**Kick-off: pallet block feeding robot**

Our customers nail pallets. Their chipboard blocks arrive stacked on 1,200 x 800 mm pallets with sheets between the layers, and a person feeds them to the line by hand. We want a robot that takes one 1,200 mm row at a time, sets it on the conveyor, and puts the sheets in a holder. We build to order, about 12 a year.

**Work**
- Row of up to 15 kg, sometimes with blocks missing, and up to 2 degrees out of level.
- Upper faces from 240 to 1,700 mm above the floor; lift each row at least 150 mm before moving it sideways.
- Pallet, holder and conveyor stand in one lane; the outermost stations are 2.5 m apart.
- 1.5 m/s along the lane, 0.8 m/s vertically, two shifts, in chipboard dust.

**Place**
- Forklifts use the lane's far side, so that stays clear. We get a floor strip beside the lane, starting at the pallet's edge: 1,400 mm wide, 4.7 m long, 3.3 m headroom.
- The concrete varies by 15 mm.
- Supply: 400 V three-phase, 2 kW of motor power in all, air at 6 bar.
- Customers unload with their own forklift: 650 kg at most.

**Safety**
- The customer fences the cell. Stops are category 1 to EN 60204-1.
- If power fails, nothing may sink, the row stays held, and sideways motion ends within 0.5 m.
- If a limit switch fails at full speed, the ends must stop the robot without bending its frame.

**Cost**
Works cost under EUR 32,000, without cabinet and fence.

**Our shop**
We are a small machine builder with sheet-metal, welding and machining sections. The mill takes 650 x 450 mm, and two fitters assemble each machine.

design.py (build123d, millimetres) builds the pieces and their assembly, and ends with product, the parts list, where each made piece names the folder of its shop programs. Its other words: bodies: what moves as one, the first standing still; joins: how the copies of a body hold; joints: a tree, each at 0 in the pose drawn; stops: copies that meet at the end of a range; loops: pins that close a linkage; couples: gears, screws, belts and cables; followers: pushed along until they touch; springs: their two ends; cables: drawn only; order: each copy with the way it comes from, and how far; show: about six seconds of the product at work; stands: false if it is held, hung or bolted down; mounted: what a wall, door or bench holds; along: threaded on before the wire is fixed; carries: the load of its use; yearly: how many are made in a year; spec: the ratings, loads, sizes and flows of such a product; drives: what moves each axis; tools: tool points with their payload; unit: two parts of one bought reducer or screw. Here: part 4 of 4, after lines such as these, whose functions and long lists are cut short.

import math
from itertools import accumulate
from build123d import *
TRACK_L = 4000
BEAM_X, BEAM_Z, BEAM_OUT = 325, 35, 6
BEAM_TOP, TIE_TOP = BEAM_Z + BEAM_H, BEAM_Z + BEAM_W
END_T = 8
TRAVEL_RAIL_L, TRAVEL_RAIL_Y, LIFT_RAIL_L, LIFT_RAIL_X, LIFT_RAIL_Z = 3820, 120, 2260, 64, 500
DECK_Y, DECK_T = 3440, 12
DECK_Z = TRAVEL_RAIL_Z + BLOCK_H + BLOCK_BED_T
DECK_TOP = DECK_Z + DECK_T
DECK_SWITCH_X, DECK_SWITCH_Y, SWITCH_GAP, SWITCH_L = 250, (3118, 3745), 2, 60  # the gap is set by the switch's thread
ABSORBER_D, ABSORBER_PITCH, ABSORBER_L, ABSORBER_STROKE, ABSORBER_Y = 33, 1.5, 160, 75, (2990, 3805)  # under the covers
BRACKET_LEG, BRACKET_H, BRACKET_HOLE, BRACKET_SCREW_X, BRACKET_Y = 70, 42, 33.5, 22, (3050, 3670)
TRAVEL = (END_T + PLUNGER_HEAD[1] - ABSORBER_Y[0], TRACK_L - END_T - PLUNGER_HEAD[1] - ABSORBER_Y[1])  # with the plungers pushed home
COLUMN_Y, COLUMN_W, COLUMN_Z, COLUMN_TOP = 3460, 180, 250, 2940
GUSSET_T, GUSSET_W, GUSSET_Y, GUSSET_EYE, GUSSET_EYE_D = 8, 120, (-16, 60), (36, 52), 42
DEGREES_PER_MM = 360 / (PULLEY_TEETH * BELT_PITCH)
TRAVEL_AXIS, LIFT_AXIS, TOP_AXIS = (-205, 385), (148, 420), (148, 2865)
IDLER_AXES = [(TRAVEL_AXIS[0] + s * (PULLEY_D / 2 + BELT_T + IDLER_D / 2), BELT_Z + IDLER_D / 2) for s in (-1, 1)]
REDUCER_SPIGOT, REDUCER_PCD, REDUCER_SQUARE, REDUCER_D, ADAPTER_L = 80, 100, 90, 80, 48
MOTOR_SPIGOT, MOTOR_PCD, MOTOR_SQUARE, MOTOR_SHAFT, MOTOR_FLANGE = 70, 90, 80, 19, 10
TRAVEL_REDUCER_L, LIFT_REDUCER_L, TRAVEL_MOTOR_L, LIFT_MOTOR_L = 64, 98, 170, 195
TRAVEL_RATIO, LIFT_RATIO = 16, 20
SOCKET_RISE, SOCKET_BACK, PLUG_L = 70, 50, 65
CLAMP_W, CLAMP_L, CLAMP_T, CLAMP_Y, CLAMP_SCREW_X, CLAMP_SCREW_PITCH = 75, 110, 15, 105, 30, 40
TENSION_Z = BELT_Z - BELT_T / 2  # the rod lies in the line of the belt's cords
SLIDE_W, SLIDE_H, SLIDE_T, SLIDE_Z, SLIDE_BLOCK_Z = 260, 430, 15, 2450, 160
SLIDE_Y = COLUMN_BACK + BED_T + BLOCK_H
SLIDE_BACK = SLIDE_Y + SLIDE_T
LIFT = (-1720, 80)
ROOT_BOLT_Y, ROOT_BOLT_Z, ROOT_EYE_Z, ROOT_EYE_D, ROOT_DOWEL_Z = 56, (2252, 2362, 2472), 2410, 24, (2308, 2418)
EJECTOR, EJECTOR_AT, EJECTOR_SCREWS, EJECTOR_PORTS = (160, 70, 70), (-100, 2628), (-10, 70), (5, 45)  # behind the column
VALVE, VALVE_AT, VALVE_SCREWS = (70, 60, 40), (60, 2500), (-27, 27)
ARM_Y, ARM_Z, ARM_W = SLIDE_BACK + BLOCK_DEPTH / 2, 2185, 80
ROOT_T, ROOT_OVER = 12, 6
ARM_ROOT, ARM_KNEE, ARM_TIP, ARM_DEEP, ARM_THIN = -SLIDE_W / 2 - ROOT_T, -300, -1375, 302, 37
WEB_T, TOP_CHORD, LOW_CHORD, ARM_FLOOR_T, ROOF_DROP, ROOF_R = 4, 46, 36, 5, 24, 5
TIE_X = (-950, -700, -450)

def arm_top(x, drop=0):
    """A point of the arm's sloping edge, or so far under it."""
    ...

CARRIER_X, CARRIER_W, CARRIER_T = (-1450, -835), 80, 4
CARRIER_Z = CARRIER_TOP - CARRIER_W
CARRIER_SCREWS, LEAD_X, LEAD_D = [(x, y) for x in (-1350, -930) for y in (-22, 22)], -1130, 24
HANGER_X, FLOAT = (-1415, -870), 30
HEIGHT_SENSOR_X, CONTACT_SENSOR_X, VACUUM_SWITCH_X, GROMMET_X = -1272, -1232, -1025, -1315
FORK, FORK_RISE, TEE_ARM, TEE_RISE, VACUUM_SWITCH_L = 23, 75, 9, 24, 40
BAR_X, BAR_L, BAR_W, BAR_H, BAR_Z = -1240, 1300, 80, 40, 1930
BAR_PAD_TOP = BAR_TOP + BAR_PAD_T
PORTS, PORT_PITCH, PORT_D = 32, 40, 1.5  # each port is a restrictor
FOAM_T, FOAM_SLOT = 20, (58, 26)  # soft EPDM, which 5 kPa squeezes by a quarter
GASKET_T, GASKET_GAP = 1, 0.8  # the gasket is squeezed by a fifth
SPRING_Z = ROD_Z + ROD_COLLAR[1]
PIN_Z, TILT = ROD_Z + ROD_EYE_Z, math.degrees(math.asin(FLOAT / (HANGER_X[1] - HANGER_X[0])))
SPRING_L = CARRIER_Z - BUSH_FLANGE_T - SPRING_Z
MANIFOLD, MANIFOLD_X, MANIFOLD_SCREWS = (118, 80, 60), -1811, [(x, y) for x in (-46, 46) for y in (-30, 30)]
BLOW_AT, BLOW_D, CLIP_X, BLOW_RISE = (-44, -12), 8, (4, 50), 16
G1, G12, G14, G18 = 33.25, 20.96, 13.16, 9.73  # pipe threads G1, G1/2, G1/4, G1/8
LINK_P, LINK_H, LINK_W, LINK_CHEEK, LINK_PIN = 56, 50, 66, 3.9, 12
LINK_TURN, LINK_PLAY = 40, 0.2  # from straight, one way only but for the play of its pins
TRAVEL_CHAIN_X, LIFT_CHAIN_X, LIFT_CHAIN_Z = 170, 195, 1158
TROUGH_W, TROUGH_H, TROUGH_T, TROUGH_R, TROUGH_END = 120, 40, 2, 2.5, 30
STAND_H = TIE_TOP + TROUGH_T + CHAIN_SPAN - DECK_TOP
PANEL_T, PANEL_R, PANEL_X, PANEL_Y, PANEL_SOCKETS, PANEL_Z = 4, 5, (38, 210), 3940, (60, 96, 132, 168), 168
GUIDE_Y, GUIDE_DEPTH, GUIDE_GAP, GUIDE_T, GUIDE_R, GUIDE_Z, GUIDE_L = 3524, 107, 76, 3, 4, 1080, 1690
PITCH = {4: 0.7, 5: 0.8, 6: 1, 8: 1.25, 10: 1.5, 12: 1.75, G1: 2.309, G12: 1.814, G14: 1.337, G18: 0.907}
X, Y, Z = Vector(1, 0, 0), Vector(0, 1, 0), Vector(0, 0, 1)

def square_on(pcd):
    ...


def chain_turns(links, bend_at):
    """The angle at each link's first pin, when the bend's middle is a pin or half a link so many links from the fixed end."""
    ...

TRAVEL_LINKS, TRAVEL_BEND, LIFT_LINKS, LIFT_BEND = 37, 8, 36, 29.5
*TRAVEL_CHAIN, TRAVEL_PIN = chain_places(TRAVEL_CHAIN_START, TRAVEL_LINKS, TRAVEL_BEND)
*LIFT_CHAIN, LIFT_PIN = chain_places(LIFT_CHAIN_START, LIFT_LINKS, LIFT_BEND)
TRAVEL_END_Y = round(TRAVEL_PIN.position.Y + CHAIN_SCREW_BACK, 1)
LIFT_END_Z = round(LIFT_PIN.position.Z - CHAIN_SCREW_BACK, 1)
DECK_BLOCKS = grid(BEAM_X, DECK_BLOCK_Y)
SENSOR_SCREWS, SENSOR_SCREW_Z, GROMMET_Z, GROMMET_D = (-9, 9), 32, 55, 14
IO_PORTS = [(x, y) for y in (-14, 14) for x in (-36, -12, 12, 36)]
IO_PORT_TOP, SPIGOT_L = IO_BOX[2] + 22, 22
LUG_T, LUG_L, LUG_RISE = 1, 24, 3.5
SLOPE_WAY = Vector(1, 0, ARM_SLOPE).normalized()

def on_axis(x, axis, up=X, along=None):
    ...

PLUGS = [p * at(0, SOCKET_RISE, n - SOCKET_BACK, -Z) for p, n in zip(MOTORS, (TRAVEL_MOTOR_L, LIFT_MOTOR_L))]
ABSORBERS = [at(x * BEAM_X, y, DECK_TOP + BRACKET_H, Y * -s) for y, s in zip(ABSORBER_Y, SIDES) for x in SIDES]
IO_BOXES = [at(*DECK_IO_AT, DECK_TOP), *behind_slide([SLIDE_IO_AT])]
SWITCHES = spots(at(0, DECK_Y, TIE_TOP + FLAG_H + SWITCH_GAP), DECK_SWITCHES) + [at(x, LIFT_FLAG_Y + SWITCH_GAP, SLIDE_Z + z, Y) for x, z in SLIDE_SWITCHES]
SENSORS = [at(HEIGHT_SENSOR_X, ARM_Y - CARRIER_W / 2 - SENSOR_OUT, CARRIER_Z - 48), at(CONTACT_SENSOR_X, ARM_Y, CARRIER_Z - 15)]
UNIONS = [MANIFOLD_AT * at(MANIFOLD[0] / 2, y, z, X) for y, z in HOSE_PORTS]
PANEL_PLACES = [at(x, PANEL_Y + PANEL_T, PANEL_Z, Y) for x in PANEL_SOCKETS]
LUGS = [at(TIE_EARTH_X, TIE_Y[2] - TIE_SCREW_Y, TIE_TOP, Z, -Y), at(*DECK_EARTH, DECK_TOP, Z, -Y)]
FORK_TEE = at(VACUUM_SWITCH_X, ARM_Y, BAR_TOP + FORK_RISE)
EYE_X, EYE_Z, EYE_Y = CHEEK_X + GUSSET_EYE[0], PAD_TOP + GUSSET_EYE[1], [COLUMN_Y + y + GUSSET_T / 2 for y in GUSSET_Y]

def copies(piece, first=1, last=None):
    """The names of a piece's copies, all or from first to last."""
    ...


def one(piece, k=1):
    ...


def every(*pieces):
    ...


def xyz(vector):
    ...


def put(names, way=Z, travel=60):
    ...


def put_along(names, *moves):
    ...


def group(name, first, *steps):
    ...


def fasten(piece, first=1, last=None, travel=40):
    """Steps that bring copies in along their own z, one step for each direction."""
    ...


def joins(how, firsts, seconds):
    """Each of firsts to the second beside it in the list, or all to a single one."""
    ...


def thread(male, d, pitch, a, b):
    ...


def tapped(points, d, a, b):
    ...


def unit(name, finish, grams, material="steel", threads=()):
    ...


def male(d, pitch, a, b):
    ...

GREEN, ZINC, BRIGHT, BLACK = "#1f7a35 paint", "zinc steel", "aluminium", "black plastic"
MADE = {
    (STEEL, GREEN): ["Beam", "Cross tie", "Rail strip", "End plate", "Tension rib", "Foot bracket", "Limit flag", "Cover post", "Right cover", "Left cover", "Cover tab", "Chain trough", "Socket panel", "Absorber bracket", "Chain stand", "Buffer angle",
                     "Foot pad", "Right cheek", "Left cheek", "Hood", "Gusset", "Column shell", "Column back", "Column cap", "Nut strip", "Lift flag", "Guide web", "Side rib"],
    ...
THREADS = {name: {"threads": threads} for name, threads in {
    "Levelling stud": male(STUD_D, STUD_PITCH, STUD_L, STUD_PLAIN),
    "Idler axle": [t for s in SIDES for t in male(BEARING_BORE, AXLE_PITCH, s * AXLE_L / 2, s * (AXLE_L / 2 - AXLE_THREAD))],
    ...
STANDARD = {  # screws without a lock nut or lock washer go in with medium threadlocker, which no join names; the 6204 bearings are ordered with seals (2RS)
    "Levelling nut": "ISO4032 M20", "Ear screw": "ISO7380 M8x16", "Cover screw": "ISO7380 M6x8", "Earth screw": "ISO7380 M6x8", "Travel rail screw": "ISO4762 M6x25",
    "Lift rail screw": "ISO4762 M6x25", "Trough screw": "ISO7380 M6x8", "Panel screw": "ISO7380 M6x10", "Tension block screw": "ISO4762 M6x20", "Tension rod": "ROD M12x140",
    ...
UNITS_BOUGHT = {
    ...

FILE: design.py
    "Signal box": unit("fieldbus I/O box 24 V, 8 x M12, IP67", "dark grey plastic", 260, "PBT-GF30"),
    "Ejector": unit("multistage vacuum ejector, 6 bar, 1400 l/min suction, with filter and hose unions", BRIGHT, 1100, "aluminium", [thread(False, G1, PITCH[G1], (-EJECTOR[0] / 2, EJECTOR[2] / 2, 0), (18 - EJECTOR[0] / 2, EJECTOR[2] / 2, 0))]),
    "Silencer": unit("exhaust silencer G1", "white plastic", 200, "PP", male(G1, PITCH[G1], 0, -16)),
    "Valve": unit("twin 2/2 solenoid valve 24 V 2 W, vacuum normally open, blow-off normally closed", "dark grey plastic", 380, "aluminium"),
    "Hose union": unit("hose union G1/2 with sealing ring and cap nut for hose 22 x 16", "nickel", 90, "brass", male(G12, PITCH[G12], 0, -12)),
    "Elbow": unit("push-in elbow G1/4 with sealing ring for tube 12", BLACK, 30, "PBT-GF30", male(G14, PITCH[G14], 0, -9)),
    "Fork elbow": unit("long swivel push-in elbow G1/8 with sealing ring for tube 10", BLACK, 30, "PBT-GF30", male(G18, PITCH[G18], 0, -7)),
    "Fork tee": unit("plug-in tee, two stems 10 and a socket 10", BLACK, 10, "PBT-GF30"),
    "Tube clip": unit("tube clip 12 with M5 stud", BLACK, 5, "PA6", male(5, 0.8, 0, -8)),
    **{name: unit(f"grommet for hole {d}, wall {wall}", "black rubber", grams, "rubber EPDM")
       for name, d, wall, grams in (("Gusset grommet", GUSSET_EYE_D, GUSSET_T, 6), ("Root grommet", ROOT_EYE_D, ROOT_T, 4), ("Floor grommet", LEAD_D, ARM_FLOOR_T, 3), ("Carrier grommet", GROMMET_D, CARRIER_T, 1))},
    "Cable tie": {**unit("cable tie 7.6 x 360", "dark grey plastic", 4, "PA6"), "flexible": True},
}
for axis, ratio, top_rpm, length, reducer_grams, motor_grams in (("Travel", TRAVEL_RATIO, 5000, TRAVEL_MOTOR_L, 2100, 3200), ("Lift", LIFT_RATIO, 4000, LIFT_MOTOR_L, 2700, 3500)):
    reducer, motor = f"planetary reducer {ratio}:1, size 90, 180 N m peak, IP65", f"AC servo motor 400 V 1 kW, 3.2 N m, 3000 rpm rated and {top_rpm} at most, absolute encoder, 24 V brake 4.5 N m"
    hub = (TRAVEL_REDUCER_L if axis == "Travel" else LIFT_REDUCER_L) + ADAPTER_L / 2
    UNITS_BOUGHT |= {
        f"{axis} reducer": unit(reducer, "blackened steel", reducer_grams, threads=tapped(square_on(REDUCER_PCD), 6, 0, 10)),
        f"{axis} reducer adapter": unit(reducer, BRIGHT, 650, "aluminium", tapped(square_on(MOTOR_PCD), 6, ADAPTER_L, ADAPTER_L - 14)),
        f"{axis} reducer input": unit(reducer, "steel", 300, threads=[thread(False, 6, 1, (20, 0, hub), (MOTOR_SHAFT / 2, 0, hub))]),
        f"{axis} reducer output": unit(reducer, "steel", 650),
        f"{axis} motor": unit(motor, "black paint", motor_grams, "aluminium", [thread(True, 23, 1, (0, SOCKET_RISE, length - SOCKET_BACK), (0, SOCKET_RISE, length - SOCKET_BACK - 10))]),
        f"{axis} motor rotor": unit(motor, "steel", 900),
    }

# Each chain: its axis, the body of its fixed end, its links, the links that come before them among the copies, the middle of its bend, and which way the axis moves that.
CHAINS = {"travel": ("track", TRAVEL_CHAIN, 0, TRAVEL_BEND, -1), "lift": ("trolley", LIFT_CHAIN, TRAVEL_LINKS, LIFT_BEND, 1)}


def link_body(axis, i):
    return f"{axis} chain {i + 1}" if i >= 0 else CHAINS[axis][0]


def link_copies(axis):
    base, links, before, bend, way = CHAINS[axis]
    return [f"Outer link-{before // 2 + i // 2 + 1}" if i % 2 else f"Inner link-{(before + 1) // 2 + i // 2 + 1}" for i in range(len(links))]


def chain_joints(axis):
    base, links, before, bend, way = CHAINS[axis]
    turns = chain_turns(len(links), bend)
    return [{"name": link_body(axis, i), "type": "hinge", "on": link_body(axis, i - 1), "moves": link_body(axis, i), "at": xyz(links[i].position), "axis": xyz(-X), "range": [-LINK_PLAY - turns[i], LINK_TURN - turns[i]], "limp": True} for i in range(len(links))]


def run(axis, start, end, speed):
    base, links, before, bend, way = CHAINS[axis]
    drawn, step, steps = chain_turns(len(links), bend), 1 if end > start else -1, []
    for k in range(start + step, end + step, step):
        now = chain_turns(len(links), bend - way * k / 2)
        ramp = min(1, 0.4 * math.sqrt(min(abs(k - start), abs(end - k) + 1)))
        steps.append({"move": {axis: -k * LINK_P, **{link_body(axis, i): now[i] - drawn[i] for i in range(1, len(links)) if i != len(links) - 3}}, "seconds": round(LINK_P / speed / ramp, 3), "steady": True})
    return steps


def way_point(body, point, way):
    return [body, xyz(point), xyz(Vector(way).normalized())]


def lead(d, finish, *stretches):
    return {"d": d, "finish": finish, "through": [p for stretch in stretches for p in stretch]}


def on(body, *points):
    return [way_point(body, point, way) for point, way in points]


def leaving(place, z):
    """The point z along a copy's own axis, and that axis."""
    return (place * Pos(0, 0, z)).position, Plane(place).z_dir


def entering(place, z):
    point, way = leaving(place, z)
    return point, -way


def in_chain(axis, lane, rise=0):
    return [way_point(link_body(axis, i), (p * Pos(LINK_P / 2, rise, -lane)).position, Plane(p).x_dir) for i, p in enumerate(CHAINS[axis][1])]


UPPER_RUN = DECK_TOP + STAND_H + LINK_H / 2


def to_trolley(socket, lane):
    """From a socket of the panel along the trough, through the travel chain and under the travel drive's spacers."""
    x, low = TRAVEL_CHAIN_X + lane, TIE_TOP + TROUGH_T + 7
    return (on("track", entering(PANEL_PLACES[socket], -12), ((x, 3720, PANEL_Z), -Y), ((x, 3450, low), -Y), ((x, 2200, low), -Y), ((x, 2000, low + 16), -Y))
            + in_chain("travel", lane) + on("trolley", ((x, TRAVEL_END_Y + 22, UPPER_RUN), Y), ((x, 3320, UPPER_RUN), Y)))


def to_slide(lane, y):
    """Up the column's right wall and through the lift chain."""
    x, wall = LIFT_CHAIN_X + lane, COLUMN_W / 2 + 8
    return (on("trolley", ((wall + 14, y, 620), Z), ((wall, y, 780), Z), ((wall, y, 920), Z), (((wall + x) / 2, y + 28, 1015 - 2 * lane), (1, 0.5, 1)), ((x, GUIDE_Y + LINK_H / 2, LIFT_CHAIN_Z - 45), Z))
            + in_chain("lift", lane) + on("slide", ((x, LIFT_PIN.position.Y, LIFT_END_Z - 20), -Z)))


def port(box, k):
    return IO_BOXES[box] * Pos(*IO_PORTS[k], 0)


def along_arm(y, drop, last):
    return [((x, ARM_Y + y, ARM_Z + arm_top(x, drop)[1]), -SLOPE_WAY) for x in (TIE_X[2] + 6, TIE_X[0], last)]


def in_arm(k, y):
    """From the slide's signal box through the arm and down into the carrier."""
    point, way = leaving(port(1, k), IO_PORT_TOP)
    return on("slide", (point, way), (point + Vector(-25, 28 + y, 25), (-1, 0, 1)), ((-70, ARM_Y + y, ROOT_EYE_Z), -X), ((-200, ARM_Y + y, ROOT_EYE_Z), -X), ((-315, ARM_Y + y, 2370), (-0.2, 0, -1)), ((-290, ARM_Y + y, 2240), -Z),
              ((-380, ARM_Y + 26 + y, 2195), -X), ((-1020, ARM_Y + 26 + y, 2195), -X), ((LEAD_X + 20, ARM_Y + y, 2210), -X), ((LEAD_X, ARM_Y + y, 2190), -Z), ((LEAD_X, ARM_Y + y, 2176), -Z))


ORANGE, GREY, TUBE, HOSE, EARTH = "#e2601c plastic", "dark grey plastic", "black plastic", "#c9aca2 plastic", "#9db52a plastic"
VALVE_Y, VALVE_TOP, EJECTOR_Y = SLIDE_BACK + VALVE[2] / 2, VALVE_AT[1] + VALVE[1] / 2 + SPIGOT_L, SLIDE_BACK + EJECTOR[2] / 2
EJECTOR_TOP, BLOW_Y, BLOW_Z = EJECTOR_AT[1] + EJECTOR[1] / 2 + SPIGOT_L, ARM_Y + BLOW_AT[1], BAR_PAD_TOP + GASKET_GAP + MANIFOLD[2] + BLOW_RISE

# Supply, from the control cabinet to the socket panel at the track's far end:
#   400 V 3~, 2.3 A rated and 7 A peak, from each of two servo drives; 24 V 4 A from the cabinet's supply; air 6 bar, 400 l/min.
#   The cabinet holds the main switch, a 10 A breaker for each drive, the braking resistor, a 4 A fuse for the 24 V, and the air's filter regulator and shut-off valve.
#   Travel motor, its encoder and its brake (24 V 0.5 A, the drive's brake output): travel drive, socket M23 coding 1, orange cable 4G0.5 with an encoder pair and a brake pair.
#   Lift motor, its encoder and its brake, likewise: lift drive, socket M23 coding 2, a second orange cable.
#   Each motor has the earth core of its cable. The cabinet's earth lands on the bare spot of the far cross tie, and a green-yellow 6 mm2 lead takes it on to the trolley.
#   Socket M17, which no motor plug fits: 24 V and fieldbus to the trolley's signal box (two travel switches), and on to the slide's box
#   (two lift switches, contact and stack-height sensors, vacuum switch; outputs 24 V 0.1 A to the two valve coils).
#   Bulkhead: air to the valve, and from it to the ejector and the blow-off.
#   The stop button on the fence opens the cabinet's safety relay, and so does a limit switch: a category 1 stop. The lift drive brakes at 15 m/s2, so that the row stays on the bar, and the travel drive at its current limit
#   (the travel in 0.22 m from 1.5 m/s); after 0.35 s at most the relay takes their torque and both brakes close. The vacuum stays on.
#   If the power fails the springs close both brakes, and the travel's 1400 N stop it in 0.3 m.
#   A fence keeps people from the open belts and couplings, and from the moving column; it belongs to the cell and isn't drawn.
CABLES = [
    lead(9, ORANGE, to_trolley(2, 7), on("trolley", ((177, 3372, 375), Z), ((190, 3358, 440), (0.4, -0.5, 1)), ((280, 3275, 474), (1, -0.4, -0.1)), entering(PLUGS[0], PLUG_L))),
    lead(9, ORANGE, to_trolley(3, 18), on("trolley", ((192, 3395, 385), (0.05, 0.3, 1)), ((200, 3428, 458), (0.2, 0.6, 0.7)), ((270, 3570, 508), (0.8, 0.6, 0)), entering(PLUGS[1], PLUG_L))),
    lead(8, GREY, to_trolley(1, -4), on("trolley", ((EYE_X + 8, EYE_Y[0], EYE_Z - 11), Y), ((EYE_X + 8, EYE_Y[1], EYE_Z - 11), Y), ((EYE_X + 8, 3660, EYE_Z), (0, 1, 0.3)), ((EYE_X + 8, 3706, 314), Y), entering(port(0, 1), IO_PORT_TOP))),
    lead(12, TUBE, to_trolley(0, -17), on("trolley", ((EYE_X - 8, EYE_Y[0], EYE_Z + 7), Y), ((EYE_X - 12, 3500, EYE_Z + 62), Z)), to_slide(10, 3500),
         on("slide", ((205, 3775, 2338), Y), ((190, 3822, 2400), (-0.3, 0, 1)), ((156, 3775, VALVE_AT[1] - 4), (-0.1, -1, 0.2)), ((VALVE_AT[0] + VALVE[0] / 2 + SPIGOT_L, VALVE_Y, VALVE_AT[1]), -X))),
    lead(8, GREY, on("trolley", leaving(port(0, 2), IO_PORT_TOP), ((160, 3712, 312), -Y), ((EYE_X + 9, EYE_Y[1], EYE_Z + 9), -Y), ((EYE_X + 9, 3478, EYE_Z + 55), Z)), to_slide(-10, 3478),
         on("slide", ((178, 3750, 2325), (-0.3, 0.7, -0.7)), ((132, 3790, 2304), -X), entering(port(1, 3), IO_PORT_TOP))),
    lead(4, TUBE, on("trolley", leaving(SWITCHES[0], SWITCH_L), ((DECK_SWITCH_X, 3150, 268), Y), ((DECK_SWITCH_X - 4, 3330, 222), Y), ((DECK_SWITCH_X - 4, 3660, 222), Y), ((215, 3728, 290), (-1, 1, 0)), entering(port(0, 3), IO_PORT_TOP))),
    lead(4, TUBE, on("trolley", leaving(SWITCHES[1], SWITCH_L), ((220, 3763, 292), (-1, 0.6, 0)), entering(port(0, 7), IO_PORT_TOP))),
    lead(4, TUBE, on("slide", leaving(SWITCHES[2], SWITCH_L), ((90, 3772, 2380), (-0.2, 0, -1)), entering(port(1, 2), IO_PORT_TOP))),
    lead(4, TUBE, on("slide", leaving(SWITCHES[3], SWITCH_L), ((112, 3790, 2500), (0, 0.3, -1)), ((112, 3818, 2330), -Z), entering(port(1, 7), IO_PORT_TOP))),
    lead(4, TUBE, on("slide", ((VALVE_AT[0], SLIDE_BACK + VALVE[2] + SPIGOT_L, VALVE_AT[1]), Y), ((66, 3815, 2440), -Z), ((72, 3815, 2320), -Z), entering(port(1, 6), IO_PORT_TOP))),
    lead(4, TUBE, in_arm(0, -6), on("slide", ((-1200, ARM_Y - 16, 2150), -X), ((GROMMET_X + 22, ARM_Y - 8, 2145), -X), ((GROMMET_X, ARM_Y - 32, CARRIER_Z + GROMMET_Z), -Y), ((GROMMET_X, ARM_Y - 44, CARRIER_Z + GROMMET_Z), -Y),
                                    ((GROMMET_X - 30, ARM_Y - 66, 2148), -X), ((GROMMET_X - 54, ARM_Y - 68, 2126), -Z), ((GROMMET_X - 30, ARM_Y - 74, 2104), X), ((HEIGHT_SENSOR_X - 20, ARM_Y - 68, 2152), X), entering(SENSORS[0], SWITCH_L))),
    lead(4, TUBE, in_arm(1, 0), on("slide", ((LEAD_X - 30, ARM_Y, 2152), -X), ((CONTACT_SENSOR_X + 20, ARM_Y, 2156), -X), entering(SENSORS[1], SWITCH_L))),
    lead(4, TUBE, in_arm(4, 6), on("slide", ((LEAD_X + 30, ARM_Y + 12, 2145), (1, 0.3, -0.2))), on("gripper", ((VACUUM_SWITCH_X - 20, ARM_Y + 8, 2130), (1, -0.4, 0)), entering(FORK_TEE, TEE_RISE + VACUUM_SWITCH_L))),
    lead(12, TUBE, on("slide", ((VALVE_AT[0] - 14, VALVE_Y, VALVE_TOP), Z), ((EJECTOR_AT[0] + EJECTOR[0] / 2 + SPIGOT_L, EJECTOR_Y, EJECTOR_AT[1]), -X))),
    lead(12, TUBE, on("slide", ((VALVE_AT[0] + 14, VALVE_Y, VALVE_TOP), Z), ((38, 3775, 2602), (-1, 0.7, 0)), ((-70, 3788, 2545), (-1, 0, -0.5)), ((-230, BLOW_Y, 2496), -X), *along_arm(-22, -4, ARM_TIP + 20)),
         on("gripper", ((-1580, BLOW_Y - 14, 2104), (-1, 0, -0.5)), ((MANIFOLD_X + CLIP_X[1] + 10, BLOW_Y, BLOW_Z), -X), ((MANIFOLD_X + BLOW_AT[0] + 24, BLOW_Y, BLOW_Z), -X))),
    *[lead(22, HOSE, on("slide", ((EJECTOR_AT[0] + x, EJECTOR_Y, EJECTOR_TOP), Z), ((-190 + 45 * k, 3767 + 34 * k, 2786 + 20 * k), (-1, 0.45, 0)), ((-295, 3799 + 26 * k, 2665), (-0.35, 0, -1)), ((-350, 3773 + 24 * k, 2522), (-0.8, -0.3, -0.9)),
                        *along_arm(1 + 23 * k, ROOF_DROP - 12, -1180), ((HANGER_X[0], ARM_Y + 1 + 23 * k, 2234), (-1, 0, -0.25))),
           on("gripper", ((-1570, ARM_Y + 24 * k, 2068 + 22 * k), (-1, 0, -1.2)), entering(UNIONS[k], 32)))
      for k, x in enumerate(EJECTOR_PORTS)],
    lead(5, EARTH, on("track", ((LUGS[0] * Pos(LUG_L, 0, LUG_RISE)).position, -Y), ((92, 3600, 137), (0.1, -1, 0.2)), ((112, 3430, 163), (0.25, -1, 0)), ((138, 3250, 121), -Y), ((138, 2300, 121), -Y), ((152, 2130, 147), (0.2, -1, 0.1)), ((166, 2000, 151), -Y)),
         in_chain("travel", -4, 9), on("trolley", ((166, TRAVEL_END_Y + 26, UPPER_RUN - 9), Y), ((158, 3260, 262), (0, 1, -1)), ((LUGS[1] * Pos(LUG_L, 0, LUG_RISE)).position, Y))),
]


BEARING_COPIES = [list(pair) for pair in zip(every("Drive bearing unit", "Bearing unit"), every("Drive bearing insert", "Bearing insert"))]


def bearing_steps(k):
    """The bearing units go onto a shaft from both sides."""
    return [put(BEARING_COPIES[2 * k - 2], X, 200), put(BEARING_COPIES[2 * k - 1], -X, 200), *fasten("Unit washer", 4 * k - 3, 4 * k), *fasten("Unit screw", 4 * k - 3, 4 * k), *fasten("Insert set screw", 2 * k - 1, 2 * k)]


def shaft_steps(k, way):
    """A pulley goes into its housing and its shaft is pushed through it; the locking bush is tightened through the left cheek's bore."""
    return [put([f"@pulley {k}"], way, 320), put(one("Drive shaft", k), X, 420), *bearing_steps(k)]


def drive_steps(k, axis):
    four = (4 * k - 3, 4 * k)
    return [put(one("Coupling key", k), Z, 20), put(one("Coupling", k), X, 120), group(f"mount {k}", one("Reducer mount", k), put(copies("Spacer", *four), -X, 20)),
            group(f"{axis} reducer", every(f"{axis} reducer", f"{axis} reducer adapter", f"{axis} reducer input", f"{axis} reducer output"), put([f"@mount {k}"], -X, 100), *fasten("Reducer screw", *four)),
            put([f"@{axis} reducer"], X, 200), *fasten("Spacer screw", *four, 180), *fasten("Coupling screw", 2 * k - 1, 2 * k),
            put(every(f"{axis} motor", f"{axis} motor rotor"), X, 100), *fasten("Motor screw", *four), *fasten("Hub set screw", k, k), put(one("Motor plug", k), -X, 30)]


def idler_group(k):
    right, left = 2 * k - 1, 2 * k
    return group(f"idler {k}", one("Idler axle", k), put(one("Idler bearing inner", right) + one("Idler bearing outer", right), X, 100), put(one("Idler", k), -X, 180),
                 put(one("Idler bearing inner", left) + one("Idler bearing outer", left), -X, 100), *fasten("Idler sleeve", right, left, 80), *fasten("Idler washer", right, left), *fasten("Idler nut", right, left))


ORDER = [
    *[group(f"foot {k}", one("Floor plate", k), put(one("Levelling stud", k)), put(one("Levelling nut", k), Z, 110)) for k in range(1, 7)],
    group("track frame", every("Beam"), put(every("Cross tie"), Z, 150), put(one("End plate"), -Y), put(one("End plate", 2), Y), put(every("Rail strip")), put(every("Limit flag", "Tension rib")),
          *fasten("Foot bracket", travel=160), put(one("Cover post"), X, 200), put(one("Cover post", 2), -X, 200)),
    *[group(f"cover {k}", [cover], put(one("Cover tab", k), Y * way)) for k, (cover, way) in enumerate(zip(every("Right cover", "Left cover"), (-1, 1, 1, -1)), 1)],
    group("trolley frame", every("Trolley deck"), put(every("Cross rib"), -Z), put(every("Side rib"), -Z, 100)),
    group("column", every("Column shell"), put(every("Nut strip"), Y, 150), put(every("Column back"), Y), put(every("Column cap")), put(every("Guide web", "Lift flag"), X), put(every("Right cheek"), X), put(every("Left cheek"), -X),
          put(every("Hood"), -Y, 320), put(every("Foot pad"), -Z), put(copies("Gusset", 1, 2), X, 160), put(copies("Gusset", 3, 4), -X, 160)),
    group("chain guide", every("Guide inner wall", "Guide outer wall"), put(every("Guide strap", "Guide foot"), -Y)),
    group("arm", every("Arm floor"), put(every("Carrier seat"), -Z), put(one("Arm web"), -Y), put(one("Arm web", 2), Y), put(every("Arm roof"), Z, 80), put(every("Arm root"), X)),
    group("bar", every("Vacuum bar"), *fasten("End cap"), put(every("Shoe pad", "Manifold pad"))),
    {"put": [f"@foot {k}" for k in range(1, 7)]},
    put(["@track frame"], Z, 150),
    put_along(copies("Levelling nut", 7, 9), Z * 72, X * 150), put_along(copies("Levelling nut", 10, 12), Z * 72, X * -150), *fasten("Anchor"), *fasten("Tube plug"),
    {"put": every("Travel rail bed"), "in_place": "poured"},
    put_along(one("Travel rail"), Z * 40, X * -100, Z * 200), put_along(one("Travel rail", 2), Z * 40, X * 100, Z * 200), *fasten("Travel rail screw", travel=250),
    *[put_along(one("Long guide block", k), Y * (TRAVEL_RAIL_Y - 56 - DECK_Y - DECK_BLOCKS[k - 1][1]), Z * 200) for k in (2, 4, 1, 3)],
    put(every("Chain trough"), Z, 250), *fasten("Trough screw"), put(every("Socket panel"), Z, 250), *fasten("Panel screw"),
    put_along(every("Signal socket", "Travel socket", "Lift socket", "Air bulkhead"), Y * 14, Z * 200), put_along(every("Socket nut"), Y * -14, Z * 200),
    group("trolley with beds", ["@trolley frame"], {"put": every("Block bed"), "in_place": "poured"}),
    put(["@trolley with beds"], Z, 200), *fasten("Deck screw"), put(every("Earth lug"), Z, 100), *fasten("Earth screw", travel=100), *fasten("Dowel", 1, 2),
    put(every("Absorber bracket"), Z, 150), *fasten("Angle screw", 1, 16),
    *[group(f"absorber {k}", one("Shock absorber", k) + one("Absorber plunger", k), put(one("Lock ring", k), Y * way, 140)) for k, way in enumerate((1, 1, -1, -1), 1)],
    put_along(["@absorber 1", "@absorber 2"], Y * -110, Z * 150), put_along(["@absorber 3", "@absorber 4"], Y * 45, Z * 150),
    put_along(copies("Lock ring", 5, 6), Y * 100, Z * 150), put_along(copies("Lock ring", 7, 8), Y * -35, Z * 150),
    put(copies("Limit switch", 1, 2), Z, 80), *fasten("Switch nut", 1, 2), put(one("Signal box")), *fasten("Box screw", 1, 2), put(every("Chain stand"), Z, 100), *fasten("Stand screw"),
    group("travel chain", link_copies("travel") + one("Outer chain end") + one("Outer chain end", 3)), put(["@travel chain"], Z, 300),
    put_along(copies("Chain screw", 1, 2), Z * 70, X * -100, Z * 200), *fasten("Chain screw", 5, 6, 150),
    *[idler_group(k) for k in (1, 2)], *[group(f"pulley {k}", one("Pulley", k), put(one("Locking bush", k), -X)) for k in (1, 2)], group("top shaft", every("Top shaft"), put(every("Pulley key"))),
    # The column is fitted out lying on trestles; the idlers go into their slots with their nuts still slack
    group("fitted column", ["@column"], *fasten("Gusset grommet", travel=20), {"put": every("Lift rail bed"), "in_place": "poured"}, put(every("Lift rail"), Y), *fasten("Lift rail screw"),
          put(one("Takeup plate"), X), put(one("Takeup plate", 2), -X), *fasten("Washer"), *fasten("Hex bolt"), *fasten("Draw screw", travel=60),
          put(["@idler 1", "@idler 2"], -Z, 100), *shaft_steps(1, -Y), *shaft_steps(2, Y),
          put(every("Top pulley"), Y, 320), put(["@top shaft"], X, 420), put(every("Top sleeve"), -X, 200), *bearing_steps(3),
          put(copies("Buffer angle", 1, 2), Y), *fasten("Angle screw", 17, 20), put_along(copies("Buffer", 1, 2), Z * 12, Y * 80)),
    put(["@fitted column"], Z, 200), *fasten("Column washer"), *fasten("Column bolt", travel=60),
    {"put": every("Travel belt", "Travel belt loop"), "in_place": "threaded"}, put(every("Tension block"), Z, 150), put_along(copies("Clamp plate", 1, 2), Z * -3, X * -150, Z * 200), *fasten("Tension block screw"),
    *fasten("Tension rod", travel=80), *fasten("Tension washer", travel=120), *fasten("Tension nut", 1, 2, 120), *fasten("Tension nut", 3, 4, 120),
    put(["@cover 3"], Z, 400), *drive_steps(1, "Travel"), *drive_steps(2, "Lift"),
    # The lift belt's clamp is made up with one row of screws. One arm holds it while the belt's ends are slid in from the side, in the open, and it is closed; from then on the brake holds it.
    group("belt clamp", every("Belt pad"), put(copies("Clamp plate", 3, 4), -Y), *fasten("Lift clamp screw", 1, 3), *fasten("Lift clamp screw", 7, 9)),
    put(["@belt clamp"], Y, 100), {"put": every("Lift belt"), "in_place": "threaded"}, *fasten("Lift clamp screw", 4, 6), *fasten("Lift clamp screw", 10, 12),
    put(["@chain guide"], X, 200), *fasten("Guide screw"),
    group("slide", every("Arm block"), *fasten("Dowel", 3, 4), *fasten("Arm dowel"), put(every("Slide plate"), -Y), *fasten("Arm block screw", travel=50), put(every("Guide block"), -Y), *fasten("Slide screw")),
    put_along(["@slide"], Z * 520, Y * 100), put(copies("Dowel", 5, 6), Y, 40), *fasten("Belt pad screw"),
    put(copies("Buffer angle", 3, 4), Y), *fasten("Angle screw", 21), put_along(copies("Buffer", 3, 4), Z * -12, Y * 80),
    put(copies("Limit switch", 3, 4), Y, 80), *fasten("Switch nut", 3, 4),
    group("lift chain", link_copies("lift") + one("Outer chain end", 2) + one("Inner chain end")), put(["@lift chain"], Y, 300), put(every("Chain tab"), X, 160), *fasten("Tab screw"), *fasten("Chain screw", 3, 4), *fasten("Chain screw", 7, 8),
    put(one("Signal box", 2) + every("Valve", "Ejector"), Y), *fasten("Box screw", 3, 4), *fasten("Valve screw", travel=60), *fasten("Ejector screw", travel=90), *fasten("Silencer"),
    group("arm with grommets", ["@arm"], *fasten("Root grommet"), *fasten("Floor grommet")), put(["@arm with grommets"], -X, 80), *fasten("Root screw"),
    group("carrier", every("Carrier"), put(copies("Hanger bush", 1, 2)), put(copies("Hanger bush", 3, 4), -Z), *fasten("Carrier grommet"),
          *[put_along(one("Circlip", k), Z * (12 if k > 2 else -12), X * (-70 if k % 2 else 70)) for k in (1, 2, 3, 4)]),
    put(["@carrier"], -Z), *fasten("Carrier screw", travel=120), put(every("Sensor bracket"), -Y), *fasten("Sensor screw"), put(every("Distance sensor"), -Z, 100), *fasten("Switch nut", 5, 5, 14), *fasten("Switch nut", 6, 6),
    group("hangers", every("Hanger shoe"), put(every("Hanger rod", "Slotted rod")), *fasten("Hanger pin", travel=60)),
    group("fork", every("Fork tee"), put(one("Fork elbow"), X), put(one("Fork elbow", 2), -X), put(every("Vacuum switch"))),
    group("gripper", ["@bar"], put(one("Foam pad"), -Z), put(one("Foam pad", 2), -Z),
          put(every("Manifold gasket")), put(every("Manifold")), *fasten("Manifold screw", travel=80), *fasten("Hose union"), *fasten("Elbow"), *fasten("Tube clip"), put(["@fork"]),
          put(["@hangers"]), *fasten("Shoe screw", travel=200), put(every("Hanger spring"), Z, 200)),

    put(["@gripper"], -Z, 220), put(every("Stop washer"), Z, 200), *fasten("Stop screw", travel=200), {"put": every("Cable tie"), "in_place": "tied"},
    put(["@cover 1", "@cover 2"], Z, 400), put(["@cover 4"], Z, 400), *fasten("Ear screw"), *fasten("Cover screw"),
]

SPINNING = {"travel pulley": TRAVEL_AXIS, "lift pulley": LIFT_AXIS, "top pulley": TOP_AXIS, "travel rotor": TRAVEL_AXIS, "lift rotor": LIFT_AXIS, "front idler": IDLER_AXES[0], "rear idler": IDLER_AXES[1]}
FLOATS, HANGERS = ("float", "inner float"), ("outer hanger", "inner hanger")
PICK, DROP, CLEAR_OF_HOLDER, PALLET = 27, 17, 9, 38

product = {
    "name": "Pallet block feeding robot",
    "yearly": 12,
    "pieces": {
        **{name: {"folder": name.lower().replace(" ", "_"), "material": material, "finish": finish, **THREADS.get(name, {})} for (material, finish), names in MADE.items() for name in names},
        **{name: {"bought": size, "finish": ZINC} for name, size in STANDARD.items()},
        **UNITS_BOUGHT,
    },
    "bodies": {
        "track": every("Beam"),
        "trolley": every("Trolley deck", "Side rib", "Cross rib", "Block bed", "Deck screw", "Absorber bracket", "Shock absorber", "Lock ring", "Chain stand", "Stand screw", "Lift flag", "Lift rail bed", "Drive bearing unit",
                         "Buffer angle", "Angle screw", "Buffer", "Foot pad", "Column washer", "Column bolt", "Right cheek", "Left cheek", "Hood", "Gusset", "Column shell", "Column back", "Column cap",
                         "Nut strip", "Takeup plate", "Washer", "Hex bolt", "Draw screw", "Lift rail", "Lift rail screw", "Guide web", "Guide inner wall", "Guide outer wall", "Guide strap", "Guide foot", "Guide screw", "Bearing unit", "Unit washer", "Unit screw",
                         "Spacer", "Reducer mount", "Spacer screw", "Reducer screw", "Motor screw", "Motor plug", "Travel reducer", "Travel reducer adapter", "Travel motor", "Lift reducer", "Lift reducer adapter", "Lift motor",
                         "Idler axle", "Idler bearing inner", "Idler sleeve", "Idler washer", "Idler nut", "Gusset grommet", "Travel belt loop", "Lift belt")
        + every("Long guide block") + copies("Limit switch", 1, 2) + copies("Switch nut", 1, 2) + one("Signal box") + copies("Box screw", 1, 2) + copies("Dowel", 1, 2)
        + copies("Outer chain end", 2, 3) + copies("Chain screw", 3, 6) + one("Earth lug", 2) + one("Earth screw", 2),
        "slide": every("Slide plate", "Slide screw", "Belt pad", "Lift clamp screw", "Belt pad screw", "Chain tab", "Tab screw", "Arm block", "Arm dowel", "Arm block screw", "Ejector", "Ejector screw", "Silencer", "Valve", "Valve screw", "Arm root", "Root screw", "Arm web",
                       "Arm floor", "Arm roof", "Carrier seat", "Cable tie", "Carrier", "Carrier screw", "Hanger bush", "Circlip", "Sensor bracket", "Sensor screw", "Distance sensor", "Root grommet", "Floor grommet", "Carrier grommet")
        + every("Guide block") + copies("Clamp plate", 3, 4) + copies("Limit switch", 3, 4) + copies("Switch nut", 3, 6) + one("Signal box", 2) + copies("Box screw", 3, 4) + copies("Dowel", 3, 6) + one("Inner chain end") + copies("Chain screw", 7, 8),
        "outer hanger": every("Hanger rod") + one("Hanger spring") + one("Stop washer") + one("Stop screw"),
        "inner hanger": every("Slotted rod") + one("Hanger spring", 2) + one("Stop washer", 2) + one("Stop screw", 2),
        "gripper": every("Vacuum bar", "Hanger shoe", "Hanger pin", "Shoe screw", "Foam pad", "End cap", "Shoe pad", "Manifold pad", "Manifold gasket", "Manifold", "Manifold screw", "Hose union",
                         "Elbow", "Tube clip", "Fork elbow", "Fork tee", "Vacuum switch"),
        **{f"{axis.lower()} pulley": [f"{piece}-{k}" for piece in ("Pulley", "Locking bush", "Drive shaft", "Coupling key", "Coupling")] + every(f"{axis} reducer output")
           + [name for piece in ("Drive bearing insert", "Insert set screw", "Coupling screw") for name in copies(piece, 2 * k - 1, 2 * k)] for k, axis in enumerate(("Travel", "Lift"), 1)},
        "top pulley": every("Top pulley", "Pulley key", "Top shaft", "Top sleeve", "Bearing insert") + copies("Insert set screw", 5, 6),
        **{f"plunger {k}": [name] for k, name in enumerate(every("Absorber plunger"), 1)},
        **{f"{axis.lower()} rotor": every(f"{axis} motor rotor", f"{axis} reducer input") + one("Hub set screw", k) for k, axis in enumerate(("Travel", "Lift"), 1)},
        **{name: one("Idler", k) + copies("Idler bearing outer", 2 * k - 1, 2 * k) for k, name in enumerate(("front idler", "rear idler"), 1)},
        **{link_body(axis, i): [name] for axis in CHAINS for i, name in enumerate(link_copies(axis))},
    },
    "joins": [
        # MAG fillet welds in steel, TIG in aluminium
        *[[a, beam, "weld"] for a in every("Cross tie", "End plate") for beam in every("Beam")],
        *joins("weld", every("Rail strip", "Cover post"), every("Beam") * 2),
        *joins("weld", copies("Foot bracket", 1, 3), one("Beam")), *joins("weld", copies("Foot bracket", 4, 6), one("Beam", 2)),
        *joins("weld", every("Limit flag", "End plate"), (one("Cross tie") + one("Cross tie", 3)) * 2),
        *joins("weld", every("Tension rib"), one("Cross tie") * 2 + one("Cross tie", 3) * 2), *joins("weld", every("Tension rib"), one("End plate") * 2 + one("End plate", 2) * 2),
        *joins("weld", every("Levelling stud"), every("Floor plate")),
        *joins("weld", every("Cover tab"), every("Right cover", "Left cover")),
        *joins("weld", every("Side rib", "Cross rib"), every("Trolley deck")), *[[a, rib, "weld"] for a in every("Cross rib") for rib in every("Side rib")],
        *joins("weld", every("Nut strip", "Column back", "Column cap", "Guide web", "Right cheek", "Left cheek"), every("Column shell")),
        *joins("weld", every("Lift flag"), every("Column back")),
        *joins("weld", every("Right cheek", "Left cheek"), every("Hood")), *joins("weld", every("Right cheek", "Left cheek"), every("Foot pad")),
        *joins("weld", every("Gusset"), every("Right cheek") * 2 + every("Left cheek") * 2), *joins("weld", every("Gusset"), one("Foot pad") * 2 + one("Foot pad", 2) * 2),
        *[[a, wall, "weld"] for a in every("Guide strap", "Guide foot") for wall in every("Guide inner wall", "Guide outer wall")],
        *[[a, web, "weld"] for a in every("Arm floor", "Arm roof", "Arm root") for web in every("Arm web")],
        *joins("weld", every("Carrier seat", "Arm root"), every("Arm floor")),
        *joins("weld", every("End cap", "Shoe pad", "Manifold pad"), every("Vacuum bar")),  # airtight all round
        *joins("glue", every("Travel rail bed", "Lift rail bed"), every("Rail strip") + every("Column back") * 2), *joins("glue", every("Block bed"), every("Trolley deck")),  # cast on bare steel
        *joins("clamp", every("Locking bush", "Coupling", "Coupling"), every("Drive shaft", "Drive shaft", "Travel reducer output", "Lift reducer output")),
        *joins("press", every("Locking bush"), every("Pulley")),  # its screws spread it into this press fit
        *joins("press", every("Spacer"), one("Reducer mount") * 4 + one("Reducer mount", 2) * 4), *joins("press", every("Hanger pin"), every("Hanger shoe")),
        *joins("press", every("Tube plug"), [f"Beam-{k}" for k in (1, 2, 2, 1)]),
        *joins("press", every("Dowel"), every("Trolley deck") * 2 + every("Arm block") * 2 + every("Slide plate") * 2), *joins("press", every("Arm dowel"), every("Arm block")),
        *joins("press", every("Idler bearing outer"), [f"Idler-{k}" for k in (1, 1, 2, 2)]),
        *joins("press", every("Fork elbow", "Vacuum switch"), every("Fork tee")),  # push-in collets with O-rings
        *joins("press", every("Hanger bush"), every("Carrier")), *joins("snap", every("Circlip"), every("Hanger bush")),
        *joins("snap", every("Gusset grommet", "Root grommet", "Floor grommet", "Carrier grommet"), copies("Gusset", 1, 2) + every("Arm root", "Arm floor", "Carrier")),
        *joins("glue", every("Foam pad"), every("Vacuum bar") + one("Foam pad")),  # self-adhesive, peeled off when worn
        *joins("tie", every("Cable tie"), one("Arm web")),
    ],
    "joints": [
        {"name": "travel", "type": "slide", "on": "track", "moves": "trolley", "at": [0, DECK_Y, DECK_Z], "axis": [0, 1, 0], "range": list(TRAVEL)},
        {"name": "lift", "type": "slide", "on": "trolley", "moves": "slide", "at": [0, SLIDE_Y, SLIDE_Z], "axis": [0, 0, 1], "range": list(LIFT)},
        *[{"name": name, "type": "slide", "on": "slide", "moves": body, "at": [x, ARM_Y, CARRIER_Z], "axis": [0, 0, 1], "range": [0, FLOAT]} for name, body, x in zip(FLOATS, HANGERS, HANGER_X)],
        {"name": "tilt", "type": "hinge", "on": "outer hanger", "moves": "gripper", "at": [HANGER_X[0], ARM_Y, PIN_Z], "axis": [0, 1, 0], "range": [-TILT, TILT]},
        *[{"name": f"plunger {k}", "type": "slide", "on": "trolley", "moves": f"plunger {k}", "at": xyz(p.position), "axis": xyz(-Plane(p).z_dir), "range": [0, ABSORBER_STROKE]} for k, p in enumerate(ABSORBERS, 1)],
        *[{"name": name, "type": "hinge", "on": "trolley", "moves": name, "at": xyz(on_axis(0, axis).position), "axis": [1, 0, 0]} for name, axis in SPINNING.items()],
        *chain_joints("travel"), *chain_joints("lift"),
    ],
    "stops": [
        {"joint": "travel", "at": TRAVEL[0], "between": ["Absorber plunger-1", "End plate-1"]}, {"joint": "travel", "at": TRAVEL[1], "between": ["Absorber plunger-3", "End plate-2"]},
        {"joint": "lift", "at": LIFT[0], "between": ["Slide plate-1", "Buffer-1"]}, {"joint": "lift", "at": LIFT[1], "between": ["Slide plate-1", "Buffer-3"]},
        {"joint": "float", "at": 0, "between": ["Stop washer-1", "Hanger bush-1"]}, {"joint": "float", "at": FLOAT, "between": ["Hanger rod-1", "Hanger bush-3"]},
        {"joint": "inner float", "at": 0, "between": ["Stop washer-2", "Hanger bush-2"]}, {"joint": "inner float", "at": FLOAT, "between": ["Slotted rod-1", "Hanger bush-4"]},
        *[{"joint": f"plunger {k}", "at": end, "between": [f"Absorber plunger-{k}", f"Shock absorber-{k}"]} for k in (1, 2, 3, 4) for end in (0, ABSORBER_STROKE)],
    ],
    "followers": [{"joint": f"plunger {k}", "between": [f"Absorber plunger-{k}", plate], "toward": -1} for k, plate in enumerate(one("End plate") * 2 + one("End plate", 2) * 2, 1)],
    "loops": [{"between": [link_body("travel", TRAVEL_LINKS - 1), "trolley"], "at": xyz(TRAVEL_PIN.position), "axis": [1, 0, 0]},
              {"between": [link_body("lift", LIFT_LINKS - 1), "slide"], "at": xyz(LIFT_PIN.position), "axis": [1, 0, 0]},
              {"between": ["inner hanger", "gripper"], "type": "slot", "at": [HANGER_X[1], ARM_Y, PIN_Z], "axis": [0, 1, 0], "along": [1, 0, 0]}],
    "couples": [
        {"follows": "travel pulley", "drive": "travel", "ratio": DEGREES_PER_MM, "between": ["Pulley-1", "Travel belt-1"], "belt": "Travel belt loop-1"},
        {"follows": "lift pulley", "drive": "lift", "ratio": DEGREES_PER_MM, "between": ["Pulley-2", "Clamp plate-3"], "belt": "Lift belt-1"},
        {"follows": "top pulley", "drive": "lift pulley", "between": ["Top pulley-1", "Pulley-2"], "belt": "Lift belt-1"},
        {"follows": "travel rotor", "drive": "travel pulley", "ratio": TRAVEL_RATIO, "between": ["Travel reducer input-1", "Travel reducer output-1"], "unit": True},
        {"follows": "lift rotor", "drive": "lift pulley", "ratio": LIFT_RATIO, "between": ["Lift reducer input-1", "Lift reducer output-1"], "unit": True},
        *[{"follows": name, "drive": "travel", "between": [f"Idler-{k}", "Travel belt-1"], "friction": True} for k, name in enumerate(("front idler", "rear idler"), 1)],
    ],
    "drives": [  # 3.2 N m rated and 9.6 peak, through 90 %, at a pitch radius of 50.9
        {"joint": "travel", "by": ["Travel motor-1", "Travel motor rotor-1"], "rated": 600, "peak": 1690, "speed": 1500, "brake": True},  # 1 kW at 4500 rpm; the drive limits the peak to 6 N m, under the belt's pretension
        {"joint": "lift", "by": ["Lift motor-1", "Lift motor rotor-1"], "rated": 1130, "peak": 3390, "speed": 800, "brake": True},
    ],
    "tools": [{"on": "Vacuum bar-1", "at": [BAR_X, ARM_Y, BAR_Z - 2 * FOAM_T], "payload_kg": 15}],
    "springs": [{"copy": f"Hanger spring-{k}", "from": [HANGERS[k - 1], [x, ARM_Y, SPRING_Z]], "to": ["slide", [x, ARM_Y, SPRING_Z + SPRING_L]]} for k, x in enumerate(HANGER_X, 1)],
    "cables": CABLES,
    "order": ORDER,
    "show": [*run("travel", 0, PALLET, 1500), *run("lift", 0, PICK, 800), *[{"move": dict.fromkeys(FLOATS, rise), "seconds": 0.15} for rise in (18, 0)],
             *run("lift", PICK, CLEAR_OF_HOLDER, 800), *run("travel", PALLET, 0, 1500), *run("lift", CLEAR_OF_HOLDER, DROP, 800)],
    "carries": [{"on": ["Vacuum bar-1"], "newtons": 150}],
    "stands": False,
    "mounted": every("Floor plate", "Anchor"),
    "spec": {"grams": 485000, "volts": 400, "watts": 2000,
             "loads": [*[{"on": f"Clamp plate-{k}", "newtons": 3500, "way": [0, way, 0], "at": [0, y, TENSION_Z]} for k, way, y in ((1, 1, CLAMP_Y), (2, -1, TRACK_L - CLAMP_Y))],  # 1800 of pretension and the drive's peak
                       *[{"on": f"End plate-{k}", "newtons": 3600, "way": [0, way, 0], "at": [BEAM_X, y, DECK_TOP + BRACKET_H]} for k, way, y in ((1, -1, END_T), (2, 1, TRACK_L - END_T))],  # a shock absorber at full speed
                       *[{"on": f"Shock absorber-{k}", "newtons": 3600, "way": [0, way, 0]} for k, way in ((1, 1), (3, -1))]],
             "flows": [{"of": "air", "bar": 0.6, "in": [BAR_X + PORT_PITCH / 2, ARM_Y, BAR_Z + BAR_H / 2], "out": xyz(leaving(UNIONS[0], -20)[0]), "bore": 12}]},
}
